**Take-out robot for injection moulding machines**

**Who needs it**
- Small and mid-size moulding shops that still empty moulds by hand. We sell from a catalogue to them and to machine dealers.

**What it is**
- A traverse robot on the fixed platen. It lifts the moulding and the runner of a three-plate mould out together, carries them along a beam to the machine's side and sets the moulding down face down.

**Performance**
- Moulding with its tool: 3 kg, centre of mass up to 50 mm ahead of the tool's mounting face. Runner: 0.5 kg.
- Pick 450 mm below the platen's top; depth settable over 140 mm with hand tools.
- Travel along the mould's opening: 200 mm for the moulding, 120 mm for the runner.
- In, pick and out within 2.5 s.
- Cross 1,250 mm in 1.5 s.
- A moulding 300 mm tall, held at mid-height, crosses above the platen.

**Limits**
- At most 2,300 mm long and 1,500 mm above the platen.
- At most 220 kg, for the customer's hoist.
- A raised arm stays up if air or power fails.

**Fits**
- Platen: four M16 threads, 220 x 84 mm, on a flat 370 x 200 mm.
- Machine signals: EUROMAP 12, 32 contacts.
- Supply: 220 V single phase, 600 W; air at 0.5 MPa.

**Business**
- 300 a year.
- Factory cost: 4,500 euros.
- We are a machining and sheet-metal shop with bench assembly. No single tool may cost over 5,000 euros.

# The design

**What the brief loads**

I estimate 31 kg for the carriage, 32.5 kg for two loaded arms and 2.5 kg for chains and rotating parts: 66 kg crosses the machine. The arms hang ahead of the beam, so they twist it. With both fully forward, 18 kg x 0.9 m + 14.5 kg x 0.5 m + 31 kg x 0.25 m gives about 300 N m.

Moulding and runner hang in two separate gaps of a three-plate mould. One arm cannot stand in both, so there are two.

**Choices**

| Question | Taken | Rejected, and why |
|---|---|---|
| Power for the arms | Air cylinders; one servo, for the traverse | Five more servo sets at about 350 euros take 1,750 of the 4,500 euros |
| 700 mm of lift | Two stages, 350 mm each | One stage at 800 mm/s needs about 1.0 s each way; with kicks and grip, 2.9 s |
| Lift cylinder | Beside the mast, rod down | In line above it, the 428 mm body and 50 mm rod end reach 1.69 m |
| Beam | Closed steel tube | An open channel of the same wall twists about 5 degrees |
| Traverse drive | Rack and pinion | A fixed belt needs idlers on the carriage and a tensioner |

**A beam that resists twist**

The tube is 177.8 x 101.6 x 6.35 mm. Its torsion constant is about 12.7 million mm4, so 300 N m over the 0.7 m beyond the saddle twists it 0.0002 rad, or 0.2 mm at the main arm. Two size 20 rails stand 132 mm apart on a ground flat. The moment loads each of the four blocks with 300 / 0.132 / 2 = 1.1 kN.

The beam is 1,948 mm long: the 2.3 m limit lets me take 1,400 mm of travel with a buffer at each end.

With the carriage far out, its 650 N acts 1.24 m beyond the foot's edge. With the base's own overhang that makes about 1.2 kN m, or 2.1 kN on each of the two far M16 bolts; the arms' forward pull adds to the rear one.

**A light frame that reaches forward**

Two aluminium extrusions, 40 x 80 mm, reach out from the carriage plate. The arms run on rails between them. At full reach they bend about 0.2 mm under the main arm. The base takes about 125 kg of the allowance, so the frames that travel are aluminium.

**Doubling the lift**

The cylinder moves a mast 350 mm. A toothed belt runs round a pulley at each end of the mast; one run is clamped to the slide, the other to the second stage. The stage therefore moves twice as far and twice as fast: 700 mm at 1,600 mm/s.

A block bolted to the mast meets a shock absorber and sets the depth. It moves in four 20 mm steps, which is 160 mm at the tool; the absorber's thread covers the range between steps. Worst impact: 10.8 J of motion + 6.4 J of cylinder push + 3.1 J of weight = 20.3 J, against 25 J.

**Force on each axis**

| Axis | Needs | Has |
|---|---|---|
| Traverse | 66 kg x 3.8 m/s2 = 250 N | 1.27 N m x 5 x 0.95 / 0.024 m = 251 N; peak 750 N |
| Lift | (5.5 kg + 2 x 7.1 kg) x 9.81 m/s2 = 193 N | 32 mm bore, rod side: 691 mm2 x 0.5 MPa = 345 N |
| Main kick | 18 kg x 5 m/s2 = 90 N | 345 N; the rest strips the moulding |
| Wrist | 3 kg x 18.8 m/s2 x 0.089 m = 5.0 N m, plus 0.1 N m for the tool plate | 402 N x 14.2 mm = 5.7 N m |

The 18.8 m/s2 is gravity plus the lift's full acceleration. On rated torque alone, half the motor would stretch a 1,250 mm crossing to 1.6 s. The sub arm's lift and kick have the same bore and less to move.

The wrist cylinder turns the tool plate 90 degrees through a crank. The sprue jaws close by a yoke with pins in slanted slots.

**Holding a raised arm**

A spring pushes a 10 mm latch pin under a catch on each raised stage. Air must withdraw it before the arm can drop. Without air the arm settles 1.5 mm onto the pin. A switch proves that the arm is up.

**Pieces, materials, processes**

| Pieces | Material | Process and what it asks |
|---|---|---|
| Pedestal | S235 plate | Laser, bend, weld; flat parts and one bent web, seams open |
| Traverse beam | Steel tube | Saw, grind one flat, drill in a jig |
| Trays, control box, end caps | DC01, 1.9 mm; cap cheeks 3 mm | Laser, bend or roll; inside bend radius of one thickness |
| Chain brackets | S235, 4.76 mm | Laser, bend; thick enough to tap |
| Crosswise beams, masts, stages, wrist housing | 6063-T6 | Extrude; constant section, drilled in jigs |
| Carriage, motor and tie plates | 6061-T6 | Laser; holes finished by machine |
| Slides, brackets, gripper housing | 6061-T6 | Mill from block; one main profile |
| Rack, pinion, jaws | C45 | Cut teeth; mill and harden jaws |
| Pins, spacers, bushes | Free-cutting steel, brass, bronze | Turn |
| Hood | ABS, 3 mm | Vacuum form; draft all round |

At 300 a year, simple extrusion dies and one forming tool aim at the tool limit; an injection mould for the hood would exceed it. One stage section serves both masts and both second stages, 1,200 lengths a year.

**Bought parts**

Rails, cylinders, absorbers, belts, chains, valves, motor, 5:1 reducer, drive and switchgear are catalogue items. The three larger cylinders of the main arm share one bore.

**Cables and hoses**

One chain behind the beam carries motor, encoder and signal cables and a 10 mm air hose. Valves ride on the carriage, and a small board there splits one trunk cable to nine coils and five switches. A chain follows each kick and another each lift. Tool lines then run down inside the second stage.

**Assembly and service**

1. Weld and coat the pedestal; screw on the beam, rails, blocks and rack, then the control box.
2. Add the crosswise frame, then the traverse drive.
3. Build each arm on the bench, the sub arm with its kick cylinder. Slide in the sub arm, then the main arm; fit the main kick cylinder and close the frame with the tie plate.
4. Fit the chains, cables, hood and lid.

Three screws free the hood. The reducer lifts out with its 52 mm pinion through an 84 mm opening; slots in its plate reset the mesh.

**Check against the brief**

- Loads of 3 kg and 0.5 kg: lifting them is met by the force figures above. The jaws' hold on the runner isn't shown; their clamping force and the friction at the sprue are to be worked out.
- Load centre 50 mm ahead: met while lifting. The jolt on an empty tool at the down stop is to be tested.
- Pick depth 450 mm: met; wrist axis 512 mm, runner grip 515 mm below the platen's top.
- Depth setting 140 mm: met, 160 mm, with a hex key and a spanner.
- Travel along the opening: met, 250 and 150 mm.
- In and out in 2.5 s: estimated 2.0 s; to be tested.
- 1,250 mm in 1.5 s: 1.23 s before drag; to be tested.
- 300 mm moulding above the platen: met, by 38 mm.
- Moulding face down: met, 90 degree wrist.
- Length and height: met, about 2,065 mm with the chain at full travel and 1,325 mm.
- Mass 220 kg: estimated 170 kg, though my group estimates add up to 188 kg; to be weighed.
- Raised arm stays up: met with the latch pin in. During the cycle, not met: the pin is held back all through it, which leaves a crossing arm unlocked. Air holds the pin back down to 25 N of spring / 236 mm2 = 0.11 MPa, but the arm sinks below 193 N / 691 mm2 = 0.28 MPa. An arm caught halfway is not locked. Before release the controller must let the pin in whenever the arm is up and draw it only for a descent. Each lift cylinder also needs a pilot-operated check valve with a manual bleed in its rod-side port, and a control valve that raises the arm when at rest. To be worked out are a place and a pilot line for the check valve, and where the kicks, wrist and gripper go when their own valves are at rest. Whether the pin then drops in before the arm sinks, how far an arm caught halfway still sinks and what pin and check valve add to the 2.0 s are to be tested. A lowered arm will then rise at an emergency stop; whether it can trap a hand is to be checked.
- Platen: met; the foot is 330 x 180 mm on the 370 x 200 mm flat, with its four holes at 220 x 84 mm.
- 220 V, 600 W: 400 W motor plus 77 W for 24 V leave 123 W for losses at rated load; to be tested. Air: met at 0.5 MPa.
- EUROMAP 12: met for 24 V DC signals, 50 V DC at most. Machines that switch 250 V AC need relays between.
- 300 a year and the tool limit: served by laser work, jigs, simple dies and one forming tool; tools not costed, so each needs a price before release.
- 4,500 euros: not costed; bought parts, material and hours are still to be added up. One servo, air arms and the shared extrusion serve it.

Further points stay open. The lift blocks sit 58 mm apart and the lowered wrist 1,007 mm below their middle, so play there grows 17 times; settling time needs a test. Stripping with the full 345 N loads each of these blocks with 345 N x 1,007 / 58 = 6.0 kN. Whether the rail's M4 screws hold that in the mast's 6 mm wall is to be worked out before release; if not, the blocks must sit further apart or the kick must pull with less pressure. A full-speed run into a buffer brings 74 J, and the motor's push of 750 N, to a polyurethane head 20 mm across. Before release a hydraulic shock absorber sized for both, in a larger bracket, must replace that buffer at each end and pass a full-speed test. To be worked out are its stroke, its bracket and a home dog long enough for that stroke. The model does not yet have this change or those for the raised arm: it still has the polyurethane buffers, lacks the check valves and the control valves that raise the arm at rest, and shows a motion that holds the latch pins back through the whole cycle.

design.py (build123d, millimetres) builds the pieces and their assembly, and ends with product, the parts list, where each made piece names the folder of its shop programs. Part 1 of 4:

FILE: design.py
"""Single-servo traverse robot for injection moulding machines, with two telescopic air arms."""
import math
from collections import namedtuple
from types import SimpleNamespace

from build123d import *


UP, DOWN, RIGHT, LEFT, BACK, FRONT = (0, 0, 1), (0, 0, -1), (1, 0, 0), (-1, 0, 0), (0, 1, 0), (0, -1, 0)
BOTH = (-1, 1)
PITCH = {3: 0.5, 4: 0.7, 5: 0.8, 6: 1, 8: 1.25, 10: 1.5, 16: 2}
CLEARANCE = {3: 3.4, 4: 4.5, 5: 5.5, 6: 6.6, 8: 9, 10: 11, 16: 17.5}
COUNTERBORE = {3: 6.5, 4: 7.6, 5: 9.5, 6: 11}
SINK_D = 11.2  # ISO 10642 M5
LOCK_WASHER = {4: (7, 0.5), 5: (9, 0.6), 6: (10, 0.7), 10: (16, 1)}  # serrated on both faces; outside and thickness
LEAD_IN = 0.5
Screws = namedtuple("Screws", "kind d length way points washer", defaults=[False])  # points: where the heads bear; way: where the shanks point


def locked(*screws):
    """Screws that clamp thin metal have a captive lock washer under the head."""
    return Screws(*screws, washer=True)


def level(x=0, y=0, z=0):
    """Seat of a piece that lies flat."""
    return Plane((x, y, z), RIGHT, UP)


def frontal(x=0, y=0, z=0):
    """Seat of a piece that is sketched in x and z."""
    return Plane((x, y, z), RIGHT, FRONT)


def lateral(x=0, y=0, z=0):
    """Seat of a piece that is sketched in y and z."""
    return Plane((x, y, z), BACK, RIGHT)


def row(middle, pitch, count):
    return [middle + pitch * (k - (count - 1) / 2) for k in range(count)]


# Stock
SHEET, STRAP, WEB, WALL, PLATE, SLAB, INCH = 1.9, 3.04, 4.76, 6.35, 12.7, 19.05, 25.4
TIP_T, LUG_T, LINK_HEX = 7.94, 15.88, 15.875

# Ball guides, sizes of HGH20CA and EGH15CA
Guide = namedtuple("Guide", "rail_w rail_h length pitch holes screw hole seat height block_w block_l across along depth zone")  # zone: position tolerance of the threads under the rail
G20 = Guide(20, 17.5, 1800, 60, 30, 5, 6, 9, 30, 44, 77, 32, 36, 6, 0.4)
G15 = Guide(15, 12.5, 760, 60, 13, 4, 4.5, 7.2, 24, 34, 57, 26, 26, 6, 0.3)

# Round cylinders: 32 bore, M24 x 2 nose, M10 x 1.25 rod, G1/8 ports
BORE, BARREL_D, CAP_D, ROD_D, NOSE_D, NOSE_L = 32, 33.6, 36, 12, 24, 14
DEAD_LENGTH, CAP_L, ROD_OUT, ROD_THREAD, ROD_THREAD_L, ROD_GRIP = 78, 24, 50, 10, 22, 14
PORT_D, PORT_PITCH, PORT_AT, PORT_FACE, ELBOW = 9.73, 0.907, 10, 17, 11
LIFT, MAIN_KICK, SUB_KICK, LATCH_STROKE, GRIP_STROKE = 350, (-175, 75), (-120, 30), 10, 10
TRAVERSE = (-35, 1365)
TIE_PITCH = 132
SET_PITCH, SET_STEPS = 20, 4  # stops and the main kick bracket move from hole to hole; an absorber's thread sets the rest

Chain = namedtuple("Chain", "name pitch height width side pin end screw_at screw_span")
BIG = Chain("Wide chain", 46, 35, 54, 7, 10, 40, 30, 22)
SMALL = Chain("Arm chain", 30, 22, 36, 4, 6, 26, 19, 14)
CHAIN_BAR, CHAIN_LIFT, CHAIN_BEND = 3, 0.5, (-10, 39)

# ---- Base: origin under the middle of the foot
FOOT_L, FOOT_W, PEDESTAL_W, NECK = 330, 180, 166, 158
KNEE_Z, KNEE_R, TIP_X, TIP_Z, HEEL_X = 125, 10, 690, 308, -236
BEAM_Z, BEAM_W, BEAM_H, BEAM_MID, BEAM_L = 390, 177.8, 101.6, 700, 1948
SKIM = 0.3  # ground off the tube as a flat seat for rails and rack
BEAM_TOP, SADDLE_Z = BEAM_Z + BEAM_H - SKIM, BEAM_Z - PLATE
SADDLE_X, SADDLE_BOLT_X, BEAM_BOLT_Y = (-245, 698), (-190, 60, 350, 640), 44
HAND_HOLE = (-20, 150, 220, 130)  # middle and size, in the rear side
CAP_LEG, CAP_NOTCH, COVER_GAP = 24, 22, 0.05
CAP_GAP = 0.3  # room for the powder coat under the end caps and the nose
RAIL_X, RAIL_Y = 716, 66
MODULE, PINION_TEETH, RACK_TEETH, BACKLASH, REDUCTION = 2, 24, 240, 0.15, 5
PINION_R, TOOTH = MODULE * PINION_TEETH / 2, MODULE * math.pi
RACK_L = RACK_TEETH * TOOTH
HOME_X, MOTOR_X, MOTOR_Y = 25, 10, 10
RACK_Y = MOTOR_Y - PINION_R
RACK_X = HOME_X + MOTOR_X - 12.5 * TOOTH + RACK_L / 2
BUFFER_X, BUFFER_Y, BUFFER_Z, BUFFER_BLOCK_L = 927, 18, 40, 45
HOME_SWITCH = (-85, 10)
DOG_SPAN = (TRAVERSE[0] - 15, 20)  # the stretch of the traverse in which the dog lies under the switch, on to the buffer
TRAY_X, TRAY_Y, TRAY_SIDES, TRAY_H, TRAY_ARM_X = (695, 1645), 232, (-34, 46), 30, (850, 1500)
TRAY_FLOOR = BEAM_Z + WEB + SHEET
CHAIN_ROOT_X = 750
BOX_X, BOX_Y, BOX_Z = (206, 700), (PEDESTAL_W / 2, 288), (146, 376)
BOX_MID, BOX_LEVEL, BOX_L, BOX_D, BOX_H = sum(BOX_X) / 2, sum(BOX_Z) / 2, BOX_X[1] - BOX_X[0], BOX_Y[1] - BOX_Y[0], BOX_Z[1] - BOX_Z[0]
TAB_W, TAB_PLAY, INLET_TAB, SOCKET_TAB = 24, 0.2, -30, 70  # tabs on the shell's back let floor and ends fit one way only
GEAR_Y = BOX_Y[0] + SHEET + WALL
SOCKET_Y, SOCKET_Z, SOCKET_W, SOCKET_H = 148, 251, 66, 90
SOCKET_HOLES = [(a, b) for a in row(0, 65, 2) for b in row(0, 110, 2)]  # heavy-duty connector, size 32 B
GLAND_AT, STOP_AT, PENDANT_AT, GROMMET_X = (150, 345), (230, 335), (230, 255), 635
DRIVE_X, DRIVE_D, DIN_X, DIN_L, BOARD_X, BOARD_Z = 285, 135, 405, 170, 580, 245
DIN_GEAR = {"Circuit breaker": 340, "Contactor": 383, "Power supply": 430, "Earth terminal": 460}
CONTROL_BOARD, VALVE_BOARD, BOARD_T, BOARD_EDGE, STANDOFF = (150, 110), (140, 62), 1.6, 5, 10
CONTROL_PLUGS = {"supply": (-55, -46), "stop": (-30, -46), "machine": (25, -46), "drive": (-41, 47), "pendant": (-66, 0), "carriage": (28, 47)}
SWITCHES = ["HOME", "MAIN_UP", "SUB_UP", "GRIPPED", "VACUUM"]
VALVE_PLUGS = {"trunk": (30, 23), "valves": (-32, 23), **{name: (x, -24) for name, x in zip(SWITCHES, row(0, 14, len(SWITCHES)))}}
REGULATOR_X, REGULATOR_Z = 120, 320
RESISTOR_X, RESISTOR_Z, RESISTOR_SPAN, RESISTOR_TAB = 570, 330, 100, 2

FOOT_AT = level(0, 0, SLAB / 2)
FRONT_SIDE_AT, REAR_SIDE_AT = (frontal(0, s * (PEDESTAL_W - WALL) / 2, 0) for s in BOTH)
SADDLE_AT = level(0, 0, SADDLE_Z + PLATE / 2)
HEEL_LEAN = math.atan2(-NECK - HEEL_X, SADDLE_Z - SLAB)
HEEL_L = (SADDLE_Z - SLAB - WALL * math.sin(HEEL_LEAN)) / math.cos(HEEL_LEAN)
HEEL_AT = Plane(((HEEL_X - NECK + WALL) / 2, 0, (SADDLE_Z + SLAB) / 2), BACK, (math.cos(HEEL_LEAN), 0, math.sin(HEEL_LEAN)))
BEAM_AT = lateral(BEAM_MID, 0, BEAM_Z + BEAM_H / 2)
CAP_AT = [Plane((BEAM_MID + s * BEAM_L / 2, 0, BEAM_Z + BEAM_H / 2), (s, 0, 0), (0, -s, 0)) for s in BOTH]
RACK_AT = level(RACK_X, RACK_Y, BEAM_TOP + SLAB / 2)
BUFFER_AT = [lateral(BEAM_MID + s * BUFFER_X, BUFFER_Y, BEAM_TOP) for s in BOTH]
DOG_AT = lateral(HOME_X + HOME_SWITCH[0] + sum(DOG_SPAN) / 2, HOME_SWITCH[1], BEAM_TOP + PLATE / 2)
TRAY_AT = lateral(sum(TRAY_X) / 2, TRAY_Y, BEAM_Z + WEB)
TRAY_ARM_AT = [lateral(x, BEAM_W / 2, BEAM_Z) for x in TRAY_ARM_X]
BOX_AT = lateral(BOX_MID, BOX_Y[0], BOX_LEVEL)
INLET_END_AT, SOCKET_END_AT = (lateral(BOX_MID + s * (BOX_L - SHEET) / 2, BOX_Y[0], BOX_LEVEL) for s in BOTH)
BOX_FLOOR_AT = level(BOX_MID, BOX_Y[0], BOX_Z[0] + SHEET / 2)
LID_AT = lateral(BOX_MID, BOX_Y[1] + 2 * SHEET, BOX_LEVEL)
EARTH_AT = [Plane((490, 250, BOX_Z[0] + SHEET), LEFT, UP), Plane((490, BOX_Y[1] + SHEET, 190), LEFT, FRONT)]  # on floor and lid
GEAR_PLATE_AT = frontal(BOX_MID, GEAR_Y - WALL / 2, BOX_LEVEL)
DIN_AT = lateral(DIN_X, GEAR_Y, BOX_LEVEL)
CONTROL_BOARD_AT = Plane((BOARD_X, GEAR_Y + STANDOFF, BOARD_Z), LEFT, BACK)
RESISTOR_AT = Plane((RESISTOR_X, GEAR_Y, RESISTOR_Z), LEFT, BACK)

ANCHOR_BOLTS = Screws("Cap", 16, 45, DOWN, [(110 * a, 42 * b, SLAB) for a in BOTH for b in BOTH])  # the moulding machine's own, in its fixed platen
BEAM_BOLTS = locked("Cap", 10, 20, DOWN, [(x, s * BEAM_BOLT_Y, BEAM_Z + WALL) for x in SADDLE_BOLT_X for s in BOTH])
RAIL_SCREWS = Screws("Cap", 5, 16, DOWN, [(x, s * RAIL_Y, BEAM_TOP + G20.seat) for x in row(RAIL_X, G20.pitch, G20.holes) for s in BOTH])
RACK_SCREWS = Screws("Sunk", 5, 25, DOWN, [(x, RACK_Y - 10, BEAM_TOP + SLAB) for x in row(RACK_X, 180, 9)])
BUFFER_SCREWS = Screws("Cap", 6, 16, DOWN, [(at.origin.X + 12 * a, BUFFER_Y + 24 * b, BEAM_TOP + 10) for at in BUFFER_AT for a in BOTH for b in BOTH])
DOG_SCREWS = Screws("Cap", 4, 20, DOWN, [(DOG_AT.origin.X + 14 * s, HOME_SWITCH[1], BEAM_TOP + PLATE) for s in BOTH])
CAP_SCREWS = [locked("Button", 4, 8, (0, 0, -up), [(BEAM_MID + a * (BEAM_L / 2 - 14), 60 * b, BEAM_AT.origin.Z + up * (BEAM_H / 2 + CAP_GAP + SHEET)) for a in BOTH for b in BOTH]) for up in BOTH]
TRAY_ARM_SCREWS = locked("Cap", 6, 12, FRONT, [(x + 14 * s, BEAM_W / 2 + WEB, BEAM_Z + 50) for x in TRAY_ARM_X for s in BOTH])
TRAY_SCREWS = locked("Button", 4, 8, DOWN, [(x + 14 * s, TRAY_Y + 33, TRAY_FLOOR) for x in TRAY_ARM_X for s in BOTH])
BOX_SCREWS = Screws("Cap", 6, 16, FRONT, [(232, GEAR_Y, 185), (232, GEAR_Y, 350), (450, GEAR_Y, 350), (665, GEAR_Y, 350)])
LID_SCREWS = [locked("Button", 4, 8, (0, 0, -up), [(x, BOX_Y[1] - 9, BOX_LEVEL + up * (BOX_H / 2 + COVER_GAP + SHEET)) for x in row(BOX_MID, 380, 2)]) for up in BOTH]
DRIVE_SCREWS = Screws("Cap", 4, 10, FRONT, [(DRIVE_X, GEAR_Y + 4.5, BOX_LEVEL + 82 * s) for s in BOTH])
RESISTOR_SCREWS = locked("Button", 4, 8, FRONT, [(x, GEAR_Y + RESISTOR_TAB, RESISTOR_Z) for x in row(RESISTOR_X, RESISTOR_SPAN, 2)])
DIN_SCREWS = locked("Button", 4, 6, FRONT, [(x, GEAR_Y + 1.2, BOX_LEVEL) for x in row(DIN_X, 150, 2)])
SOCKET_SCREWS = locked("Button", 4, 8, LEFT, [(BOX_X[1], SOCKET_Y + a, SOCKET_Z + b) for a, b in SOCKET_HOLES])
CONTROL_BOARD_SCREWS = Screws("Cap", 3, 6, FRONT, [(x, GEAR_Y + STANDOFF + BOARD_T, z) for x in row(BOARD_X, CONTROL_BOARD[0] - 2 * BOARD_EDGE, 2) for z in row(BOARD_Z, CONTROL_BOARD[1] - 2 * BOARD_EDGE, 2)])
REGULATOR_SCREWS = locked("Cap", 5, 10, FRONT, [(REGULATOR_X + 30 * s, BOX_Y[0] + 3, REGULATOR_Z + 28) for s in BOTH])

# ---- Carriage: origin on top of the carriage plate, in line with the arms
CARRIAGE = Vector(HOME_X, 0, BEAM_TOP + G20.height + PLATE)
NEAR, FAR, CROSS_W, CROSS_H, CROSS_Y = 125, -105, 40, 80, (-1012, 90)
CROSS_RECESS = (-20, 27, 3)
CROSS_FLANGE, CROSS_SKIN, CROSS_WEB = 8, 4, 6
FRAME_MID, FRAME_W = (NEAR + FAR) / 2, NEAR - FAR + 2 * CROSS_W
CROSS_X = (FAR - CROSS_W / 2, NEAR + CROSS_W / 2)
DECK_Y, BLOCK_X, NOSE_LEG = (-152, 305), row(FRAME_MID, 180, 2), 16
KICK_RAIL_Y, KICK_X, MAIN_KICK_Z, SUB_KICK_Z, KICK_LINK_L = -615, 140, 116, -36, 60
MAIN_Y, SUB_Y = -685, -392
REDUCER_L, MOTOR_L, FLANGE, PILOT_D, SHAFT_D, BOLT_SQUARE = 85, 125, 60, 50, 14, 49.5  # frame 60: 70 bolt circle
MOTOR_Z, SHAFT_L, MESH_TRAVEL = WALL + REDUCER_L, 35, 3
PINION_Z, PINION_FACE, PINION_HUB, HUB_D = -46, 16, 25, 32  # from the reducer's face
KEY_W, KEYWAY = 5, SHAFT_D / 2 + 2.3  # DIN 6885
HOOD_X = (FAR + 2, NEAR - STRAP)
HOOD_RIM = [(-152, 1), (-152, 135, 380), (-82, 320, 55), (282, 320, 95), (305, 175, 280), (305, 1)]
HOOD_END = [(-130, 1), (-130, 115, 380), (-68, 277, 55), (266, 277, 95), (288, 140, 280), (288, 1)]
HOOD_SEAM = 2  # takes up the scatter of the formed hood
HOOD_DEPTH, HOOD_WALL, HOOD_EDGE, HOOD_NOTCH = HOOD_X[1] - HOOD_X[0] - HOOD_SEAM, 3, 8, (98, 268, 36)
SLEEVE_D, SLEEVE_HOLE, SLEEVE_FLANGE, SLEEVE_RIM = 8, 8.5, 12, 1
HOOD_POSTS = [(-39, 232), (51, 209), (220, 126)]
WINDOW = (189, 275, 33, 114)
CHAIN_IN_X, CHAIN_IN_Z = 135, 94
KICK_TRAY_W, KICK_TRAY_Y, KICK_TRAY_Z = 136, (-920, 80), 22
KICK_LANE = {"main": -184, "sub": -244}
KICK_ROOT_Y = {"main": -775, "sub": -500}
KICK_CHAIN_Z = 186
VALVE_X, VALVE_Y, VALVE_ROWS = -30, row(172, 19, 9), (12, 25)
VALVE_TUBES = [(6, 6), (6, 6), (4, 0), (4, 4), (6, 6), (6, 6), (4, 0), (6, 6), (4, 4)]  # each valve's two outlets; 0 is plugged
TUBE_HOLE = (100, -118)

CARRIAGE_PLATE_AT = level(0, 0, -PLATE / 2)
MOTOR_PLATE_AT = level(MOTOR_X, MOTOR_Y, WALL / 2)
FAR_BEAM_AT, NEAR_BEAM_AT = (frontal(x, sum(CROSS_Y) / 2, CROSS_H / 2) for x in CROSS_X)
TIE_AT = frontal(FRAME_MID, CROSS_Y[0] - PLATE / 2, CROSS_H / 2)
NOSE_AT = Plane((FRAME_MID, CROSS_Y[0] - NOSE_LEG, CROSS_H / 2), FRONT, LEFT)
PANEL_AT = lateral(NEAR - STRAP / 2)
HOOD_AT = lateral(HOOD_X[0] + HOOD_DEPTH)
RISER_AT = frontal(85, TRAY_Y, 0)
KICK_TRAY_AT = frontal(FAR - CROSS_W + CROSS_RECESS[2], sum(KICK_TRAY_Y) / 2, KICK_TRAY_Z - SHEET)
VALVE_BOARD_AT = level(0, -84, STANDOFF)

BLOCK_SCREWS = Screws("Cap", 5, 12, DOWN, [(x + a * G20.along / 2, s * RAIL_Y + b * G20.across / 2, -6) for x in BLOCK_X for s in BOTH for a in BOTH for b in BOTH])
CROSS_SCREWS = Screws("Cap", 8, 25, UP, [(x, y, -PLATE) for x in CROSS_X for y in (-135, -100, 5, 35)])
KICK_RAIL_SCREWS = [Screws("Cap", 4, 12, (s, 0, 0), [(x - s * G15.seat, y, CROSS_H / 2) for y in row(KICK_RAIL_Y, G15.pitch, G15.holes)]) for s, x in zip(BOTH, (FAR, NEAR))]
TIE_SCREWS = Screws("Cap", 4, 20, BACK, [(x, CROSS_Y[0] - PLATE, z) for x in CROSS_X for z in row(CROSS_H / 2, CROSS_H - CROSS_FLANGE, 2)])
NOSE_SCREWS = locked("Button", 4, 8, UP, [(x, TIE_AT.origin.Y, -CAP_GAP - SHEET) for x in row(FRAME_MID, 100, 3)])
REDUCER_SCREWS = Screws("Cap", 5, 16, UP, [(MOTOR_X + a * BOLT_SQUARE / 2, MOTOR_Y + b * BOLT_SQUARE / 2, 0) for a in BOTH for b in BOTH])
MOTOR_PLATE_SCREWS = Screws("Cap", 6, 16, DOWN, [(MOTOR_X + 45 * a, MOTOR_Y + 30 * b, WALL) for a in BOTH for b in BOTH])
MOTOR_SCREWS = Screws("Cap", 5, 16, DOWN, [(x, y, MOTOR_Z + 7) for x, y, z in REDUCER_SCREWS.points])
PANEL_SCREWS = locked("Cap", 5, 10, RIGHT, [(HOOD_X[1], y, z) for y in (-125, 56) for z in (22, 60)])
POST_SCREWS = [locked("Button", 5, 12, (-s, 0, 0), [(x, y, z) for y, z in HOOD_POSTS]) for s, x in zip(BOTH, (HOOD_X[0] - SLEEVE_RIM, NEAR))]
RISER_SCREWS = Screws("Cap", 5, 12, DOWN, [(62, TRAY_Y + 15 * s, WEB) for s in BOTH])
KICK_TRAY_SCREWS = locked("Button", 4, 8, RIGHT, [(KICK_TRAY_AT.origin.X - SHEET, y, 56) for y in row(KICK_TRAY_AT.origin.Y, 300, 4)])
VALVE_SCREWS = Screws("Cap", 4, 16, DOWN, [(VALVE_X + 32, y, 6) for y in (VALVE_Y[0] - 18, VALVE_Y[-1] + 18)])
VALVE_BOARD_SCREWS = Screws("Cap", 3, 6, DOWN, [(x, y, STANDOFF + BOARD_T) for x in row(0, VALVE_BOARD[0] - 2 * BOARD_EDGE, 2) for y in row(VALVE_BOARD_AT.origin.Y, VALVE_BOARD[1] - 2 * BOARD_EDGE, 2)])

# ---- Arm: origin on the second stage's axis, level with the carriage plate. The sub arm is the main arm turned over, front to back.
STAGE_W, STAGE_D, STAGE_VOID = 50, 25, (36, 13)
MAST_Y = -STAGE_D - G15.height
MAST_FRONT = MAST_Y - STAGE_D / 2
MAST_Z = (-97, -97 + G15.length)
MAST_MID = sum(MAST_Z) / 2
STAGE_Z = {"main": (-174, 666), "sub": (-191, 646)}
HOSE_HOLE_Z = {"main": -108, "sub": -62}
TELESCOPE_BLOCK_Z, LIFT_BLOCK_Z, KICK_BLOCK_Y = (315, 600), (-68, -10), (-66, 0)
FACE_BACK = MAST_FRONT - G15.height
FACE_FRONT = FACE_BACK - PLATE
SLIDE_X = (FAR + G15.height + PLATE, NEAR - G15.height - PLATE)
SLIDE_Z, SLIDE_REAR, LEG_W, LEG_END = (4, 84), 30, 32, -166
LIFT_X, LIFT_Y = 70, -62
CYLINDER_Z = SLIDE_Z[1] + INCH
LIFT_LINK_L = CYLINDER_Z - ROD_OUT + ROD_GRIP - MAST_Z[0]
BELT_X, BELT_Y, BELT_W, BELT_PITCH, BELT_SPAN = 60, -3, 16, 10, 670  # T10 x 1460
PULLEY_TEETH, PULLEY_R, PULLEY_W, BELT_BACK, BELT_TOOTH = 12, 18.2, 17, 2, 2.5
PULLEY_BORE, GROOVE_R, GROOVE_D = 19, PULLEY_R + 0.2, 6
BELT_OUT = PULLEY_R + BELT_BACK
FORK_W, FORK_GAP, FORK_D, FORK_BASE, FORK_REACH = 36, 23.1, 25, 12, 35
PULLEY_Z = (MAST_Z[0] + FORK_REACH, MAST_Z[0] + FORK_REACH + BELT_SPAN)
BEARING_SEAT, BEARING_W = 21.99, 7  # 608, a light press
PULLEY_SPACER = PULLEY_W - 2 * BEARING_W
PIN_D, PIN_HEAD, CLIP_GROOVE, CLIP_T = 8, 1.5, 6, 0.7  # DIN 6799 6
CARRIER_Z, SLIDE_CLAMP_Z, CARRIER_BACK = 543, 93, 26.5
CLAMP_TEETH, CLAMP_W, CLAMP_SPAN = 6, 34.925, 24
CLAMP_L = CLAMP_TEETH * BELT_PITCH
GUARD_X, GUARD_Y = (33, 82), (-22, 30)
STOP_Z, STOP_H, ABSORBER_X, ABSORBER_Y, HOLDER_Z = 372, 38, 30, -74, -30
STOP_T, HOLDER_H = 22.5, 40
UP_ABSORBER = (42, -46)  # points down and meets the mast's foot
LATCH_Z, CATCH_X, SWITCH_Z = -146.5, -62, -113
CATCH_FLAT, CATCH_RAMP, CATCH_H = 44, 30, 132
POST_X, ARM_CHAIN_X, ARM_ROOT_Z, CHAIN_RISE = -148, 4, 182, 34
WRIST_Z, WRIST_TOP, WRIST_END, WRIST_W, WRIST_Y = -346, -122, -368, 60, (-19, 21)
WRIST_GAP, WRIST_NOTCH, BUSH_D = STAGE_W + 0.4, 42, 12
BUSH_BORE, CRANK_SEAT, JAW_PIN_SEAT = 8.03, 7.98, 3.98  # the bush closes by 0.03 as it is pressed in; the m6 dowels sit tight
CRANK, TAIL, TOOL_FACE, TOOL_SIZE, KNUCKLE_X = 15, (6, -188), 31, 80, 15.4
WRIST_REACH = math.dist(TAIL, (CRANK, WRIST_Z - CRANK))
WRIST_BARREL_Z, ROD_EYE_L = (-12, -113), 26  # from the tail pin
WRIST_PORTS = (WRIST_BARREL_Z[0] - PORT_AT, WRIST_BARREL_Z[1] + PORT_AT)
COUPLING_Y, COUPLING_Z = (29, 50), -228
GRIP_CYLINDER_L, GRIP_W, GRIP_H, GRIP_ROOF, GRIP_SLOT = 46, 40, 74, 7, 15.4
GRIP_TOP = STAGE_Z["sub"][0] - PLATE - GRIP_CYLINDER_L
JAW_X, JAW_Z, JAW_L, JAW_T, JAW_PIN = 7, GRIP_TOP - 65, 44, 6, 4
CAM_X, CAM_Z, CAM_ANGLE = 9, 18, 30
YOKE_W, YOKE_D, YOKE_TOP, YOKE_ROOF = 28, 14, 25, 7

MAST_AT = level(0, MAST_Y, MAST_MID)
STAGE_AT = {arm: level(0, 0, sum(ends) / 2) for arm, ends in STAGE_Z.items()}
MAST_FOOT_AT, MAST_HEAD_AT = level(0, 0, MAST_Z[0] - PLATE / 2), level(0, 0, MAST_Z[1] + PLATE / 2)
FACE_AT = frontal(0, FACE_BACK - PLATE / 2, 0)
FAR_CHEEK_AT, NEAR_CHEEK_AT = lateral(SLIDE_X[0] - PLATE / 2), lateral(SLIDE_X[1] + PLATE / 2)
DECK_AT = level(0, 0, SLIDE_Z[1] + INCH / 2)
FORK_AT = [frontal(BELT_X, BELT_Y, PULLEY_Z[0]), Plane((BELT_X, BELT_Y, PULLEY_Z[1]), RIGHT, BACK)]
CARRIER_AT = level(0, 0, CARRIER_Z)
CLAMP_AT = [Plane((BELT_X, BELT_Y + s * PULLEY_R, z), (0, s, 0), (s, 0, 0)) for s, z in zip(BOTH, (SLIDE_CLAMP_Z, CARRIER_Z))]
CLAMP_BACK_AT = frontal(BELT_X, BELT_Y - BELT_OUT - WALL / 2, SLIDE_CLAMP_Z)
GUARD_AT = level(0, 0, MAST_MID)
STOP_BLOCK_AT = level(0, MAST_FRONT, STOP_Z + STOP_H / 2)
HOLDER_AT = level(ABSORBER_X, ABSORBER_Y, HOLDER_Z)
HOLDER_HOLES = [(0, 0), (UP_ABSORBER[0] - ABSORBER_X, UP_ABSORBER[1] - ABSORBER_Y)]
CATCH_AT = frontal(-STAGE_W / 2, -9, LATCH_Z + 6.5)
POST_AT = frontal(POST_X, 0, SLIDE_Z[1])
SHELF_AT = frontal(POST_X - WEB, 0, KICK_CHAIN_Z - BIG.height / 2 - CHAIN_LIFT)
CHAIN_TAB_AT = {arm: frontal(ARM_CHAIN_X, 0, ends[1]) for arm, ends in STAGE_Z.items()}
MAIN_LUG_AT = frontal(KICK_X, FACE_FRONT - PLATE / 2, MAIN_KICK_Z)
SUB_LUG_AT = frontal(KICK_X, FACE_FRONT - LUG_T / 2, SUB_KICK_Z)
WRIST_HOUSING_AT = level(0, 0, (WRIST_TOP + WRIST_END) / 2)
KNUCKLE_AT = [lateral(s * KNUCKLE_X, 0, WRIST_Z) for s in BOTH]
TOOL_AT = frontal(0, -TOOL_FACE - TIP_T / 2, WRIST_Z)
COUPLING_AT = frontal((WRIST_W + SLAB) / 2, 25, COUPLING_Z)
ADAPTER_AT = Plane((0, 0, STAGE_Z["sub"][0] - PLATE / 2), RIGHT, DOWN)
GRIP_AT = lateral(0, 0, GRIP_TOP)
YOKE_AT = lateral(0, 0, JAW_Z + CAM_Z)
MAIN_NOSE_Y = MAIN_Y + FACE_FRONT + KICK_LINK_L - ROD_GRIP + ROD_OUT + MAIN_KICK[1]
SUB_ANCHOR_Y = SUB_Y - FACE_FRONT + SUB_KICK[1] + ROD_OUT - ROD_GRIP + KICK_LINK_L
KICK_BRACKET_AT = Plane((KICK_X, MAIN_NOSE_Y, CROSS_H), FRONT, LEFT)
KICK_ANCHOR_AT = Plane((KICK_X, SUB_ANCHOR_Y + NOSE_L, 0), FRONT, RIGHT)
KICK_STOP_T, KICK_STOP_LEG, KICK_STOP_SET = 32, 22, 34
KICK_END = {"main": Plane((NEAR_CHEEK_AT.origin.X, MAIN_Y + FACE_FRONT + MAIN_KICK[0], CROSS_H / 2), UP, BACK),
            "sub": Plane((NEAR_CHEEK_AT.origin.X, SUB_Y - FACE_FRONT + SUB_KICK[1], CROSS_H / 2), UP, FRONT)}
KICK_STOP_AT = {arm: frontal(NEAR, end.offset(-KICK_STOP_SET).origin.Y, CROSS_H / 2) for arm, end in KICK_END.items()}

CORNERS = [(21 * a, 8 * b) for a in BOTH for b in BOTH]
BLOCK_HOLES = [(a * G15.across / 2, b * G15.along / 2) for a in BOTH for b in BOTH]
MAST_RAIL_SCREWS = [Screws("Cap", 4, 12, (0, -s, 0), [(0, MAST_Y + s * (STAGE_D / 2 + G15.seat), z) for z in row(MAST_MID, G15.pitch, G15.holes)]) for s in BOTH]
MAST_END_SCREWS = [Screws("Cap", 4, 20, (0, 0, -s), [(x, MAST_Y + y, z + s * PLATE) for x, y in CORNERS]) for s, z in zip(BOTH, MAST_Z)]
TELESCOPE_SCREWS = Screws("Cap", 4, 30, FRONT, [(a, STAGE_D / 2, z + b) for z in TELESCOPE_BLOCK_Z for a, b in BLOCK_HOLES])
LIFT_BLOCK_SCREWS = Screws("Cap", 4, 18, BACK, [(a, FACE_FRONT, z + b) for z in LIFT_BLOCK_Z for a, b in BLOCK_HOLES])
KICK_BLOCK_SCREWS = [Screws("Cap", 4, 18, (s, 0, 0), [(x, y + b, CROSS_H / 2 + a) for y in KICK_BLOCK_Y for a, b in BLOCK_HOLES]) for s, x in zip(BOTH, SLIDE_X)]
CHEEK_SCREWS = [Screws("Cap", 6, 25, (-s, 0, 0), [(x + s * PLATE, FACE_AT.origin.Y, z) for z in (13, 72)]) for s, x in zip(BOTH, SLIDE_X)]
DECK_SCREWS = Screws("Cap", 6, 35, DOWN, [(NEAR_CHEEK_AT.origin.X, -72, CYLINDER_Z), (NEAR_CHEEK_AT.origin.X, -34, CYLINDER_Z), (49, FACE_AT.origin.Y, CYLINDER_Z)])
FORK_SCREWS = Screws("Cap", 6, 25, UP, [(BELT_X, BELT_Y + 7 * s, MAST_Z[0] - PLATE) for s in BOTH])
TENSION_SCREWS = Screws("Hex", 6, 60, DOWN, [(BELT_X, BELT_Y + 7 * s, PULLEY_Z[1] + FORK_REACH - 11 + 60) for s in BOTH])
CARRIER_SCREWS = Screws("Cap", 5, 20, FRONT, [(12 * s, CARRIER_BACK, z) for s in BOTH for z in row(CARRIER_Z, 40, 2)])
CLAMP_SCREWS = [Screws("Cap", 4, 16, (0, s, 0), [(x, at.origin.Y - s * TIP_T, z) for x in row(BELT_X, CLAMP_SPAN, 2) for z in row(at.origin.Z, 4 * BELT_PITCH, 2)]) for s, at in zip(BOTH, CLAMP_AT)]
CLAMP_BACK_SCREWS = Screws("Sunk", 5, 16, FRONT, [(x, BELT_Y - BELT_OUT, DECK_AT.origin.Z) for x in row(BELT_X, 20, 2)])
GUARD_SCREWS = locked("Button", 4, 8, LEFT, [(GUARD_X[1], y, at.origin.Z) for y in (-14, 14) for at in (MAST_FOOT_AT, MAST_HEAD_AT)])
STOP_SCREWS = Screws("Sunk", 5, 30, BACK, [(13 * s, MAST_FRONT - STOP_T, z) for s in BOTH for z in row(STOP_BLOCK_AT.origin.Z, SET_PITCH, 2)])
HOLDER_SCREWS = Screws("Cap", 6, 25, BACK, [(ABSORBER_X + 17, FACE_FRONT, z) for z in row(HOLDER_Z, 13, 3)])
LIFT_LINK_SCREW = Screws("Cap", 8, 25, UP, [(LIFT_X, LIFT_Y, MAST_Z[0] - PLATE)])
CATCH_SCREWS = Screws("Cap", 4, 12, RIGHT, [(-STAGE_W / 2 - WEB, 0, CATCH_AT.origin.Z + CATCH_H - down) for down in (8, 20)])
LATCH_SCREWS = Screws("Cap", 4, 20, LEFT, [(SLIDE_X[0], 11 * a, LATCH_Z + 11 * b) for a in BOTH for b in BOTH])
SWITCH_SCREWS = [Screws("Cap", 3, 25, (0, -s, 0), [(FAR_CHEEK_AT.origin.X, s * (LEG_W / 2 + 18), z) for z in row(SWITCH_Z, 10.5, 2)]) for s in BOTH]
POST_FOOT_SCREWS = Screws("Cap", 5, 12, DOWN, [(FAR_CHEEK_AT.origin.X, 10 * s, SLIDE_Z[1] + WEB) for s in BOTH])
SHELF_SCREWS = Screws("Button", 4, 10, RIGHT, [(POST_X - 2 * WEB, 8 * s, 138) for s in BOTH])
CHAIN_TAB_SCREWS = {arm: Screws("Cap", 4, 12, DOWN, [(x, y, ends[1] + WEB) for x, y in CORNERS[2:]]) for arm, ends in STAGE_Z.items()}
MAIN_LUG_SCREWS = Screws("Cap", 6, 25, BACK, [(x, FACE_FRONT - PLATE, DECK_AT.origin.Z) for x in (62, 88)])
SUB_LUG_SCREWS = Screws("Cap", 6, 25, BACK, [(x, FACE_FRONT - LUG_T, z) for x in (62, 80) for z in row(SUB_KICK_Z, 22, 2)])
MAIN_LINK_SCREW = Screws("Cap", 8, 25, BACK, [(KICK_X, MAIN_Y + FACE_FRONT - PLATE, MAIN_KICK_Z)])
SUB_LINK_SCREW = Screws("Cap", 8, 25, FRONT, [(KICK_X, SUB_ANCHOR_Y + NOSE_L, SUB_KICK_Z)])
KICK_BRACKET_SCREWS = Screws("Cap", 6, 20, DOWN, [(x, MAIN_NOSE_Y - 30, CROSS_H + 10) for x in (KICK_X - 4, KICK_X + 11)])
KICK_ANCHOR_SCREWS = Screws("Cap", 6, 20, UP, [(x, KICK_ANCHOR_AT.origin.Y - 30, -10) for x in (KICK_X - 4, KICK_X + 11)])
KICK_STOP_SCREWS = {arm: Screws("Cap", 5, 30, RIGHT, [(NEAR - KICK_STOP_LEG, y, z) for y in row(at.origin.Y, SET_PITCH, 2) for z in row(CROSS_H / 2, 46, 2)]) for arm, at in KICK_STOP_AT.items()}
WRIST_SCREWS = Screws("Cap", 4, 12, BACK, [(11 * s, WRIST_Y[0], z) for s in BOTH for z in row(-148, 13, 4)])
TOOL_SCREWS = locked("Cap", 4, 10, BACK, [(a * KNUCKLE_X, -TOOL_FACE - 3.3, WRIST_Z + 8 * b) for a in BOTH for b in BOTH])
COUPLING_SCREWS = Screws("Cap", 4, 25, LEFT, [(WRIST_W / 2 + SLAB, y, COUPLING_Z) for y in (-4, 12)])
ADAPTER_SCREWS = Screws("Cap", 4, 16, UP, [(x, y, STAGE_Z["sub"][0] - 8) for x, y in CORNERS])
GRIP_SCREWS = Screws("Cap", 4, 60, UP, [(14 * s, 0, GRIP_TOP - GRIP_ROOF) for s in BOTH])

# Chain ends: origin on the pin, x along the chain, y away from the face that the end link is screwed to
TRAVERSE_ROOT = frontal(CHAIN_ROOT_X, TRAY_Y, TRAY_FLOOR + BIG.height / 2 + CHAIN_LIFT)
TRAVERSE_TIP = Plane((CHAIN_IN_X, TRAY_Y, CHAIN_IN_Z), LEFT, BACK)
KICK_ROOT = {arm: Plane((KICK_LANE[arm], KICK_ROOT_Y[arm], KICK_TRAY_Z + BIG.height / 2 + CHAIN_LIFT), FRONT, LEFT) for arm in KICK_LANE}
KICK_TIP = {arm: lateral(KICK_LANE[arm], -BIG.screw_at, KICK_CHAIN_Z) for arm in KICK_LANE}
ARM_ROOT = Plane((POST_X + SMALL.height / 2 + CHAIN_LIFT, 0, ARM_ROOT_Z), UP, BACK)
ARM_TIP = {arm: Plane((ARM_CHAIN_X - SMALL.height / 2 - CHAIN_LIFT, 0, ends[1] + CHAIN_RISE), DOWN, BACK) for arm, ends in STAGE_Z.items()}


def end_screws(chain, seat, way):
    """The two screws of a chain's root link (way -1) or tip link (way 1); in the thin trays they take nuts."""
    floor = CHAIN_BAR - chain.height / 2
    return Screws("Button", 4, 12 if (chain, way) == (BIG, -1) else 8, tuple(-seat.y_dir), [tuple(seat.from_local_coords((way * chain.screw_at, floor, z))) for z in row(0, chain.screw_span, 2)])


# ---- Features that many pieces share

def outline(*corners, mode=Mode.ADD):
    """A polygon in the open sketch; a third number rounds that corner."""
    face = Face(Wire.make_polygon([c[:2] for c in corners]))
    for x, y, radius in (c for c in corners if len(c) == 3):
        face = face.fillet_2d(radius, [face.vertices().sort_by_distance((x, y, 0))[0]])
    add(face, mode=mode)


def span(x0, x1, y0, y1, radius=0, mode=Mode.ADD):
    """A rectangle in the open sketch, by its limits."""
    outline(*[(x, y, radius) if radius else (x, y) for x, y in ((x0, y0), (x1, y0), (x1, y1), (x0, y1))], mode=mode)


def folded(thickness, *corners, radius=None):
    """The section of a bent strip, lying left of the line through the corners; the usual inside radius is one thickness."""
    radius = radius or thickness
    line = [Vector(c) for c in corners]
    ways = [(b - a).normalized() for a, b in zip(line, line[1:])]
    near, far = [], []
    for point, before, after in zip(line, ways[:1] + ways, ways + ways[-1:]):
        mitre = Vector(-(before + after).Y, (before + after).X) * (thickness / (1 + before.dot(after)))
        turn = before.cross(after).Z
        radii = [(), ()] if abs(turn) < 1e-6 else [(radius + thickness,), (radius,)][::1 if turn > 0 else -1]
        near.append((point.X, point.Y, *radii[0]))
        far.append(((point + mitre).X, (point + mitre).Y, *radii[1]))
    outline(*near, *far[::-1])


def thick(thickness, mode=Mode.ADD):
    """Extrudes the last sketch evenly to both sides."""
    extrude(amount=thickness / 2, both=True, mode=mode)


def holes(d, *centres):
    """Round holes in the open sketch."""
    with Locations(*centres):
        Circle(d / 2, mode=Mode.SUBTRACT)


def boss(d, length, way, *starts, mode=Mode.ADD):
    with Locations(*[Plane(start, z_dir=way) for start in starts]):
        Cylinder(d / 2, length, align=(Align.CENTER, Align.CENTER, Align.MIN), mode=mode)


def bore(d, depth, way, *starts):
    boss(d, depth, way, *starts, mode=Mode.SUBTRACT)


def brick(x0, x1, y0, y1, z0, z1, mode=Mode.ADD):
    with Locations((x0, y0, z0)):
        Box(x1 - x0, y1 - y0, z1 - z0, align=Align.MIN, mode=mode)


def turned(*corners, mode=Mode.ADD):
    """Revolves a half section, given as (diameter, z), about z."""
    with BuildSketch(Plane.XZ, mode=Mode.PRIVATE) as half:
        outline(*[(d / 2, z) for d, z in corners])
    revolve(half.sketch, Axis.Z, mode=mode)


def seen_from(seat, screws):
    """Way and head points of a set of screws, in the coordinates of the piece on that seat."""
    return seat.to_local_coords(seat.origin + Vector(screws.way)), [seat.to_local_coords(Vector(p)) for p in screws.points]


def clear(seat, *sets):
    for screws in sets:
        way, heads = seen_from(seat, screws)
        bore(CLEARANCE[screws.d], screws.length, way, *heads)


def counterbore(seat, screws):
    way, heads = seen_from(seat, screws)
    bore(COUNTERBORE[screws.d], PLATE, -way, *heads)
    clear(seat, screws)


def countersink(seat, screws):
    way, heads = seen_from(seat, screws)
    with Locations(*[Plane(head, z_dir=-way) for head in heads]):
        CounterSinkHole(CLEARANCE[screws.d] / 2, SINK_D / 2, screws.length, 90)


def settings(screws, step, count):
    """The screws' places as drawn, and so many more, each a step further on."""
    return screws._replace(points=sorted({tuple(round(v, 3) for v in Vector(p) + Vector(step) * k) for p in screws.points for k in range(count + 1)}))


def tap(seat, *sets, through=False):
    """Threads to two pitches past the screws' tips, and the core hole two pitches further."""
    for screws in sets:
        way, heads = seen_from(seat, screws)
        pitch = PITCH[screws.d]
        bore(screws.d, screws.length + (6 if through else 2 * pitch), way, *heads)
        if not through:
            bore(screws.d - pitch, screws.length + 4 * pitch, way, *heads)


# ---- Base

def make_foot_plate():
    with BuildPart() as plate:
        with BuildSketch():
            RectangleRounded(FOOT_L, FOOT_W, 5)
        thick(SLAB)
        clear(FOOT_AT, ANCHOR_BOLTS)
    return plate.part


def pedestal_outline():
    outline((-NECK, SLAB), (NECK, SLAB), (NECK, KNEE_Z, KNEE_R), (TIP_X, TIP_Z, KNEE_R + WALL), (TIP_X, SADDLE_Z), (HEEL_X, SADDLE_Z))


def make_pedestal_front():
    with BuildPart() as side:
        with BuildSketch():
            pedestal_outline()
        thick(WALL)
    return side.part


def make_pedestal_rear():
    with BuildPart() as side:
        with BuildSketch():
            pedestal_outline()
            with Locations(HAND_HOLE[:2]):
                RectangleRounded(*HAND_HOLE[2:], 40, mode=Mode.SUBTRACT)
        thick(WALL)
        tap(REAR_SIDE_AT, BOX_SCREWS, REGULATOR_SCREWS, through=True)
    return side.part


def make_pedestal_heel():
    with BuildPart() as web:
        with BuildSketch():
            Rectangle(PEDESTAL_W - 2 * WALL, HEEL_L)
        thick(WALL)
    return web.part


def make_pedestal_web():
    with BuildPart() as web:
        with BuildSketch():
            folded(WALL, (NECK, SLAB), (NECK, KNEE_Z), (TIP_X, TIP_Z), (TIP_X, SADDLE_Z), radius=KNEE_R)
        thick(PEDESTAL_W - 2 * WALL)
    return web.part


def make_saddle_plate():
    with BuildPart() as plate:
        with BuildSketch():
            span(*SADDLE_X, -PEDESTAL_W / 2 - 2, PEDESTAL_W / 2 + 2, 4)
            for left, right in zip(SADDLE_BOLT_X, SADDLE_BOLT_X[1:]):
                span(left + 25, right - 25, -60, 60, 15, Mode.SUBTRACT)
        thick(PLATE)
        tap(SADDLE_AT, BEAM_BOLTS, through=True)
    return plate.part


def make_traverse_beam():
    with BuildPart() as beam:
        with BuildSketch():
            RectangleRounded(BEAM_W, BEAM_H, 2 * WALL)
            RectangleRounded(BEAM_W - 2 * WALL, BEAM_H - 2 * WALL, WALL, mode=Mode.SUBTRACT)
        thick(BEAM_L)
        brick(-BEAM_W / 2, BEAM_W / 2, BEAM_H / 2 - SKIM, BEAM_H / 2, CAP_LEG - BEAM_L / 2, BEAM_L / 2 - CAP_LEG, Mode.SUBTRACT)
        clear(BEAM_AT, BEAM_BOLTS)
        way, heads = seen_from(BEAM_AT, BEAM_BOLTS)
        bore(20, BEAM_H, -way, *heads)  # bolts and key go in from above
        tap(BEAM_AT, RAIL_SCREWS, RACK_SCREWS, BUFFER_SCREWS, DOG_SCREWS, TRAY_ARM_SCREWS, *CAP_SCREWS, through=True)
    return beam.part


def d_shape(radius, leg, mode=Mode.ADD):
    """A half round with two straight legs toward -x, in the open sketch."""
    with BuildLine(mode=Mode.PRIVATE) as rim:
        ThreePointArc((0, -radius), (radius, 0), (0, radius))
        Polyline((0, radius), (-leg, radius), (-leg, -radius), (0, -radius))
    make_face(rim.edges(), mode=mode)


def make_cap_wrap():
    with BuildPart() as wrap:
        with BuildSketch():
            d_shape(BEAM_H / 2 + CAP_GAP + SHEET, CAP_LEG)
            d_shape(BEAM_H / 2 + CAP_GAP, CAP_LEG, Mode.SUBTRACT)
        thick(BEAM_W + 1)
        clear(CAP_AT[1], *CAP_SCREWS)
    return wrap.part


def make_cap_cheek():
    with BuildPart() as cheek:
        with BuildSketch():
            d_shape(BEAM_H / 2 + CAP_GAP + SHEET, CAP_LEG)
            holes(2 * CAP_NOTCH, (-CAP_LEG, 0))
        thick(STRAP)
    return cheek.part


def make_rack():
    flank = math.tan(math.radians(20))
    half, root = TOOTH / 4 + BACKLASH / 2, 1.25 * MODULE
    with BuildPart() as rack:
        with BuildSketch():
            gap = [(-half - MODULE * flank, MODULE), (-half + root * flank, -root), (half - root * flank, -root), (half + MODULE * flank, MODULE)]
            teeth = [(mid + x, y) for mid in row(0, TOOTH, RACK_TEETH) for x, y in gap]
            outline((-RACK_L / 2, MODULE - SLAB), (-RACK_L / 2, MODULE), *teeth, (RACK_L / 2, MODULE), (RACK_L / 2, MODULE - SLAB))
        thick(SLAB)
        countersink(RACK_AT, RACK_SCREWS)
    return rack.part


def make_buffer_bracket():
    with BuildPart() as bracket:
        with BuildSketch():
            outline((-33, 0), (33, 0), (33, 10), (11, 10, 5), (11, BUFFER_Z + 10, 3), (-11, BUFFER_Z + 10, 3), (-11, 10, 5), (-33, 10))
        thick(BUFFER_BLOCK_L)
        bore(10, BUFFER_BLOCK_L, UP, (0, BUFFER_Z, -BUFFER_BLOCK_L / 2))  # M10 for the buffer's stem
        clear(BUFFER_AT[1], BUFFER_SCREWS)
    return bracket.part


def make_home_dog():
    with BuildPart() as dog:
        Box(PLATE, PLATE, DOG_SPAN[1] - DOG_SPAN[0])
        clear(DOG_AT, DOG_SCREWS)
    return dog.part


def make_tray_arm():
    with BuildPart() as arm:
        with BuildSketch():
            folded(WEB, (0, 64), (0, 0), (TRAY_Y + 45 - BEAM_W / 2, 0))
        thick(50)
        clear(TRAY_ARM_AT[0], TRAY_ARM_SCREWS)
        tap(TRAY_ARM_AT[0], TRAY_SCREWS, through=True)
    return arm.part


def make_traverse_tray():
    with BuildPart() as tray:
        with BuildSketch():
            folded(SHEET, (TRAY_SIDES[0], TRAY_H), (TRAY_SIDES[0], 0), (TRAY_SIDES[1], 0), (TRAY_SIDES[1], TRAY_H))
        thick(TRAY_X[1] - TRAY_X[0])
        clear(TRAY_AT, TRAY_SCREWS)
        clear(TRAY_AT, end_screws(BIG, TRAVERSE_ROOT, -1))
    return tray.part


def make_box_shell():
    with BuildPart() as shell:
        with BuildSketch():
            folded(SHEET, (BOX_D, BOX_H / 2), (0, BOX_H / 2), (0, SHEET - BOX_H / 2))
        thick(BOX_L - 2 * SHEET)
        with Locations(*[(SHEET / 2, y, s * (BOX_L - SHEET) / 2) for s, y in zip(BOTH, (INLET_TAB, SOCKET_TAB))]):
            Box(SHEET, TAB_W, SHEET)
        with Locations((SHEET / 2, (SHEET - BOX_H) / 2, 0)):
            Box(SHEET, SHEET, TAB_W)
        clear(BOX_AT, BOX_SCREWS)
        clear(BOX_AT, LID_SCREWS[1])
        bore(44, SHEET, FRONT, (TRAY_Y - BOX_Y[0], BOX_H / 2, GROMMET_X - BOX_MID))
    return shell.part


def make_box_floor():
    with BuildPart() as floor:
        with BuildSketch():
            span(SHEET - BOX_L / 2, BOX_L / 2 - SHEET, 0, BOX_D)
            Rectangle(TAB_W + TAB_PLAY, 2 * SHEET + TAB_PLAY, mode=Mode.SUBTRACT)
        thick(SHEET)
        clear(BOX_FLOOR_AT, LID_SCREWS[0])
    return floor.part


def box_end_outline(tab):
    outline((0, -BOX_H / 2), (BOX_D, -BOX_H / 2), (BOX_D, BOX_H / 2), (0, BOX_H / 2, 2 * SHEET))
    with Locations((0, tab)):
        Rectangle(2 * SHEET + TAB_PLAY, TAB_W + TAB_PLAY, mode=Mode.SUBTRACT)


def make_socket_end():
    with BuildPart() as end:
        with BuildSketch():
            box_end_outline(SOCKET_TAB)
            with Locations((SOCKET_Y - BOX_Y[0], SOCKET_Z - BOX_LEVEL)):
                RectangleRounded(SOCKET_W, SOCKET_H, 2, mode=Mode.SUBTRACT)
        thick(SHEET)
        clear(SOCKET_END_AT, SOCKET_SCREWS)
    return end.part


def make_inlet_end():
    with BuildPart() as end:
        with BuildSketch():
            box_end_outline(INLET_TAB)
            for d, (y, z) in ((16.3, GLAND_AT), (22.3, STOP_AT), (16.3, PENDANT_AT)):  # M16 gland, 22 mm button to IEC 60947-5, M12 socket with an M16 thread
                holes(d, (y - BOX_Y[0], z - BOX_LEVEL))
        thick(SHEET)
    return end.part


def make_box_lid():
    half = BOX_H / 2 + COVER_GAP + SHEET
    with BuildPart() as lid:
        with BuildSketch():
            folded(SHEET, (-22, -half), (0, -half), (0, half), (-22, half))
        thick(BOX_L)
        with BuildSketch(Plane.YZ):
            with Locations((-70, DRIVE_X - BOX_MID), (70, DRIVE_X - BOX_MID)), GridLocations(9, 0, 5, 1):
                SlotOverall(90, 4, rotation=90)  # air in below the servo drive and out above it
        thick(4 * SHEET, Mode.SUBTRACT)
        clear(LID_AT, *LID_SCREWS)
    return lid.part


def make_gear_plate():
    with BuildPart() as plate:
        with BuildSketch():
            span(12 - BOX_L / 2, BOX_L / 2 - 12, 15 - BOX_H / 2, BOX_H / 2 - 10, 5)
        thick(WALL)
        clear(GEAR_PLATE_AT, BOX_SCREWS)
        tap(GEAR_PLATE_AT, DRIVE_SCREWS, RESISTOR_SCREWS, DIN_SCREWS, CONTROL_BOARD_SCREWS._replace(length=16), through=True)
    return plate.part


def bare_board(width, height):
    with BuildPart() as board:
        with BuildSketch():
            Rectangle(width, height)
            with GridLocations(width - 2 * BOARD_EDGE, height - 2 * BOARD_EDGE, 2, 2):
                Circle(1.6, mode=Mode.SUBTRACT)
        extrude(amount=BOARD_T)
    return board.part


def make_control_board():
    return bare_board(*CONTROL_BOARD)


# ---- Carriage

def make_valve_board():
    return bare_board(*VALVE_BOARD)


def make_carriage_plate():
    with BuildPart() as plate:
        with BuildSketch():
            outline((FAR - CROSS_W, DECK_Y[0], 3), (NEAR + CROSS_W, DECK_Y[0], 3), (NEAR + CROSS_W, CROSS_Y[1], 3), (HOOD_X[1], CROSS_Y[1]),
                    (HOOD_X[1], DECK_Y[1], 3), (FAR - CROSS_W, DECK_Y[1], 3))
            holes(84, (MOTOR_X, MOTOR_Y))  # the drive lifts out with its pinion
            holes(20, TUBE_HOLE)
            holes(12, HOME_SWITCH)  # M12 x 1
        thick(PLATE)
        counterbore(CARRIAGE_PLATE_AT, BLOCK_SCREWS)
        clear(CARRIAGE_PLATE_AT, CROSS_SCREWS)
        tap(CARRIAGE_PLATE_AT, MOTOR_PLATE_SCREWS, RISER_SCREWS, VALVE_SCREWS, VALVE_BOARD_SCREWS._replace(length=20), through=True)
    return plate.part


def make_motor_plate():
    with BuildPart() as plate:
        with BuildSketch():
            RectangleRounded(110, 86, 5)
            holes(PILOT_D, (0, 0))
            with Locations(*[(p.X, p.Y) for p in seen_from(MOTOR_PLATE_AT, MOTOR_PLATE_SCREWS)[1]]):
                SlotCenterToCenter(MESH_TRAVEL, CLEARANCE[6], rotation=90, mode=Mode.SUBTRACT)  # sets the pinion's backlash
        thick(WALL)
        clear(MOTOR_PLATE_AT, REDUCER_SCREWS)
    return plate.part


def cross_beam_section(outer):
    """The crosswise extrusion; outer: the side that has the sunk panel."""
    low, high, depth = CROSS_RECESS
    half = CROSS_W / 2
    outline(*[(outer * x, *rest) for x, *rest in ((-half, -CROSS_H / 2, 1), (half, -CROSS_H / 2, 3), (half, low - 2, 1), (half - depth, low, 1),
                                                  (half - depth, high, 1), (half, high + 2, 1), (half, CROSS_H / 2, 3), (-half, CROSS_H / 2, 1))])
    span(outer * (CROSS_WEB - half), outer * (half - depth - CROSS_SKIN), CROSS_FLANGE - CROSS_H / 2, CROSS_H / 2 - CROSS_FLANGE, 2, Mode.SUBTRACT)

def make_near_beam():
    with BuildPart() as beam:
        with BuildSketch():
            cross_beam_section(1)
        thick(CROSS_Y[1] - CROSS_Y[0])
        tap(NEAR_BEAM_AT, CROSS_SCREWS, KICK_RAIL_SCREWS[1], PANEL_SCREWS, KICK_ANCHOR_SCREWS, through=True)
        tap(NEAR_BEAM_AT, settings(KICK_BRACKET_SCREWS, (0, -SET_PITCH, 0), SET_STEPS),
            *[settings(KICK_STOP_SCREWS[arm], end.z_dir * SET_PITCH, SET_STEPS) for arm, end in KICK_END.items()], through=True)
        tap(NEAR_BEAM_AT, TIE_SCREWS)
    return beam.part


def make_far_beam():
    with BuildPart() as beam:
        with BuildSketch():
            cross_beam_section(-1)
        thick(CROSS_Y[1] - CROSS_Y[0])
        tap(FAR_BEAM_AT, CROSS_SCREWS, KICK_RAIL_SCREWS[0], KICK_TRAY_SCREWS, through=True)
        tap(FAR_BEAM_AT, TIE_SCREWS)
    return beam.part


def make_tie_plate():
    with BuildPart() as plate:
        with BuildSketch():
            RectangleRounded(FRAME_W, CROSS_H, 3)
            holes(16.5, (KICK_END["main"].origin.X - FRAME_MID, 0))  # for the absorber's tail
        thick(PLATE)
        clear(TIE_AT, TIE_SCREWS)
        tap(TIE_AT, NOSE_SCREWS, NOSE_SCREWS._replace(way=DOWN, points=[(x, y, CROSS_H - z) for x, y, z in NOSE_SCREWS.points]))  # both edges, so either may lie below
    return plate.part


def make_nose_wrap():
    with BuildPart() as wrap:
        with BuildSketch():
            d_shape(CROSS_H / 2 + CAP_GAP + SHEET, NOSE_LEG)
            d_shape(CROSS_H / 2 + CAP_GAP, NOSE_LEG, Mode.SUBTRACT)
        thick(FRAME_W + 1)
        clear(NOSE_AT, NOSE_SCREWS)
    return wrap.part


def make_nose_cheek():
    with BuildPart() as cheek:
        with BuildSketch():
            d_shape(CROSS_H / 2 + CAP_GAP + SHEET, NOSE_LEG)
        thick(SHEET)
    return cheek.part


def make_pinion():
    base, root, tip = PINION_R * math.cos(math.radians(20)), PINION_R - 1.25 * MODULE, PINION_R + MODULE

    def involute(r):
        return math.tan(math.acos(min(base / r, 1))) - math.acos(min(base / r, 1))

    def flank(r, tooth, side):
        angle = 2 * math.pi * tooth / PINION_TEETH + side * ((TOOTH / 2 - BACKLASH) / 2 / PINION_R + involute(PINION_R) - involute(r))
        return r * math.cos(angle), r * math.sin(angle)

    with BuildPart() as pinion:
        with BuildSketch():
            with BuildLine():
                for k in range(PINION_TEETH):
                    for side in BOTH:
                        Line(flank(root, k, side), flank(base, k, side))
                        ThreePointArc(flank(base, k, side), flank(PINION_R, k, side), flank(tip, k, side))
                    Line(flank(tip, k, -1), flank(tip, k, 1))
                    Line(flank(root, k, 1), flank(root, k + 1, -1))
            make_face()
        extrude(amount=PINION_FACE)
        top = PINION_FACE + PINION_HUB
        turned((0, PINION_FACE), (HUB_D, PINION_FACE), (HUB_D, top - 0.5), (HUB_D - 1, top), (0, top))
        turned((0, 0), (SHAFT_D, 0), (SHAFT_D, top - 0.5), (SHAFT_D + 1, top), (0, top), mode=Mode.SUBTRACT)
        brick(0, KEYWAY, -KEY_W / 2, KEY_W / 2, 0, top, Mode.SUBTRACT)
        bore(KEY_W, 9, LEFT, (HUB_D / 2, 0, PINION_FACE + PINION_HUB / 2))  # set screw over the key
    return pinion.part


def hood_skin(inset):
    """The hood as a solid, so much smaller all round, and running on past its lower edge."""
    with BuildPart(mode=Mode.PRIVATE) as solid:
        for z, low, corners in ((-HOOD_DEPTH, -15, HOOD_END), (0, -35, HOOD_RIM)):
            with BuildSketch(Plane.XY.offset(z)):
                outline((corners[0][0], low), *corners[1:-1], (corners[-1][0], low))
                if inset:
                    offset(amount=-inset)
        loft(ruled=True)
        if inset:
            split(bisect_by=Plane.XY.offset(inset - HOOD_DEPTH))
        fillet([e for e in solid.edges().group_by(Axis.Z)[0] if e.center().Y > 0], HOOD_EDGE - inset)
    return solid.part


def make_hood():
    with BuildPart() as hood:
        add(hood_skin(0))
        add(hood_skin(HOOD_WALL), mode=Mode.SUBTRACT)
        split(bisect_by=Plane((0, HOOD_RIM[0][1], 0), z_dir=BACK))
        with BuildSketch(Plane.XY.offset(-HOOD_DEPTH)):
            span(*HOOD_NOTCH[:2], -20, HOOD_NOTCH[2], 8)  # tubes and cables leave for the arms
        thick(4 * HOOD_WALL, Mode.SUBTRACT)
        bore(SLEEVE_HOLE, HOOD_WALL, UP, *[(y, z, -HOOD_DEPTH) for y, z in HOOD_POSTS])
    return hood.part


def make_hood_sleeve():
    """Carries the screw's preload through the plastic hood to the post."""
    inside, tip = CLEARANCE[5], SLEEVE_RIM + HOOD_WALL
    with BuildPart() as bush:
        turned((inside, 0), (SLEEVE_FLANGE, 0), (SLEEVE_FLANGE, SLEEVE_RIM), (SLEEVE_D, SLEEVE_RIM), (SLEEVE_D, tip - 0.3), (SLEEVE_D - 0.6, tip), (inside, tip))
    return bush.part


def make_hood_panel():
    with BuildPart() as panel:
        with BuildSketch():
            outline(*HOOD_RIM[:-1], (DECK_Y[1], -PLATE, 2), (CROSS_Y[1] + 1, -PLATE, 2), (CROSS_Y[1] + 1, 1))
            span(*WINDOW, 2, Mode.SUBTRACT)
        thick(STRAP)
        clear(PANEL_AT, PANEL_SCREWS, POST_SCREWS[1])
    return panel.part


def hex_link(across, length, *ends):
    """Hexagon bar along z from 0, with a thread (size, pitch, depth) in each end."""
    with BuildPart() as link:
        with BuildSketch():
            RegularPolygon(across / 2, 6, major_radius=False)
        extrude(amount=length)
        for (d, pitch, depth), way, z in zip(ends, (UP, DOWN), (0, length)):
            bore(d, depth, way, (0, 0, z))
            bore(d - pitch, depth + 2 * pitch, way, (0, 0, z))
    return link.part


def make_hood_post():
    return hex_link(PLATE, HOOD_X[1] - HOOD_X[0] - HOOD_WALL, (5, 0.8, 11), (5, 0.8, 11))


def make_kick_link():
    return hex_link(LINK_HEX, KICK_LINK_L, (8, 1.25, 15), (ROD_THREAD, 1.25, ROD_GRIP + 3))
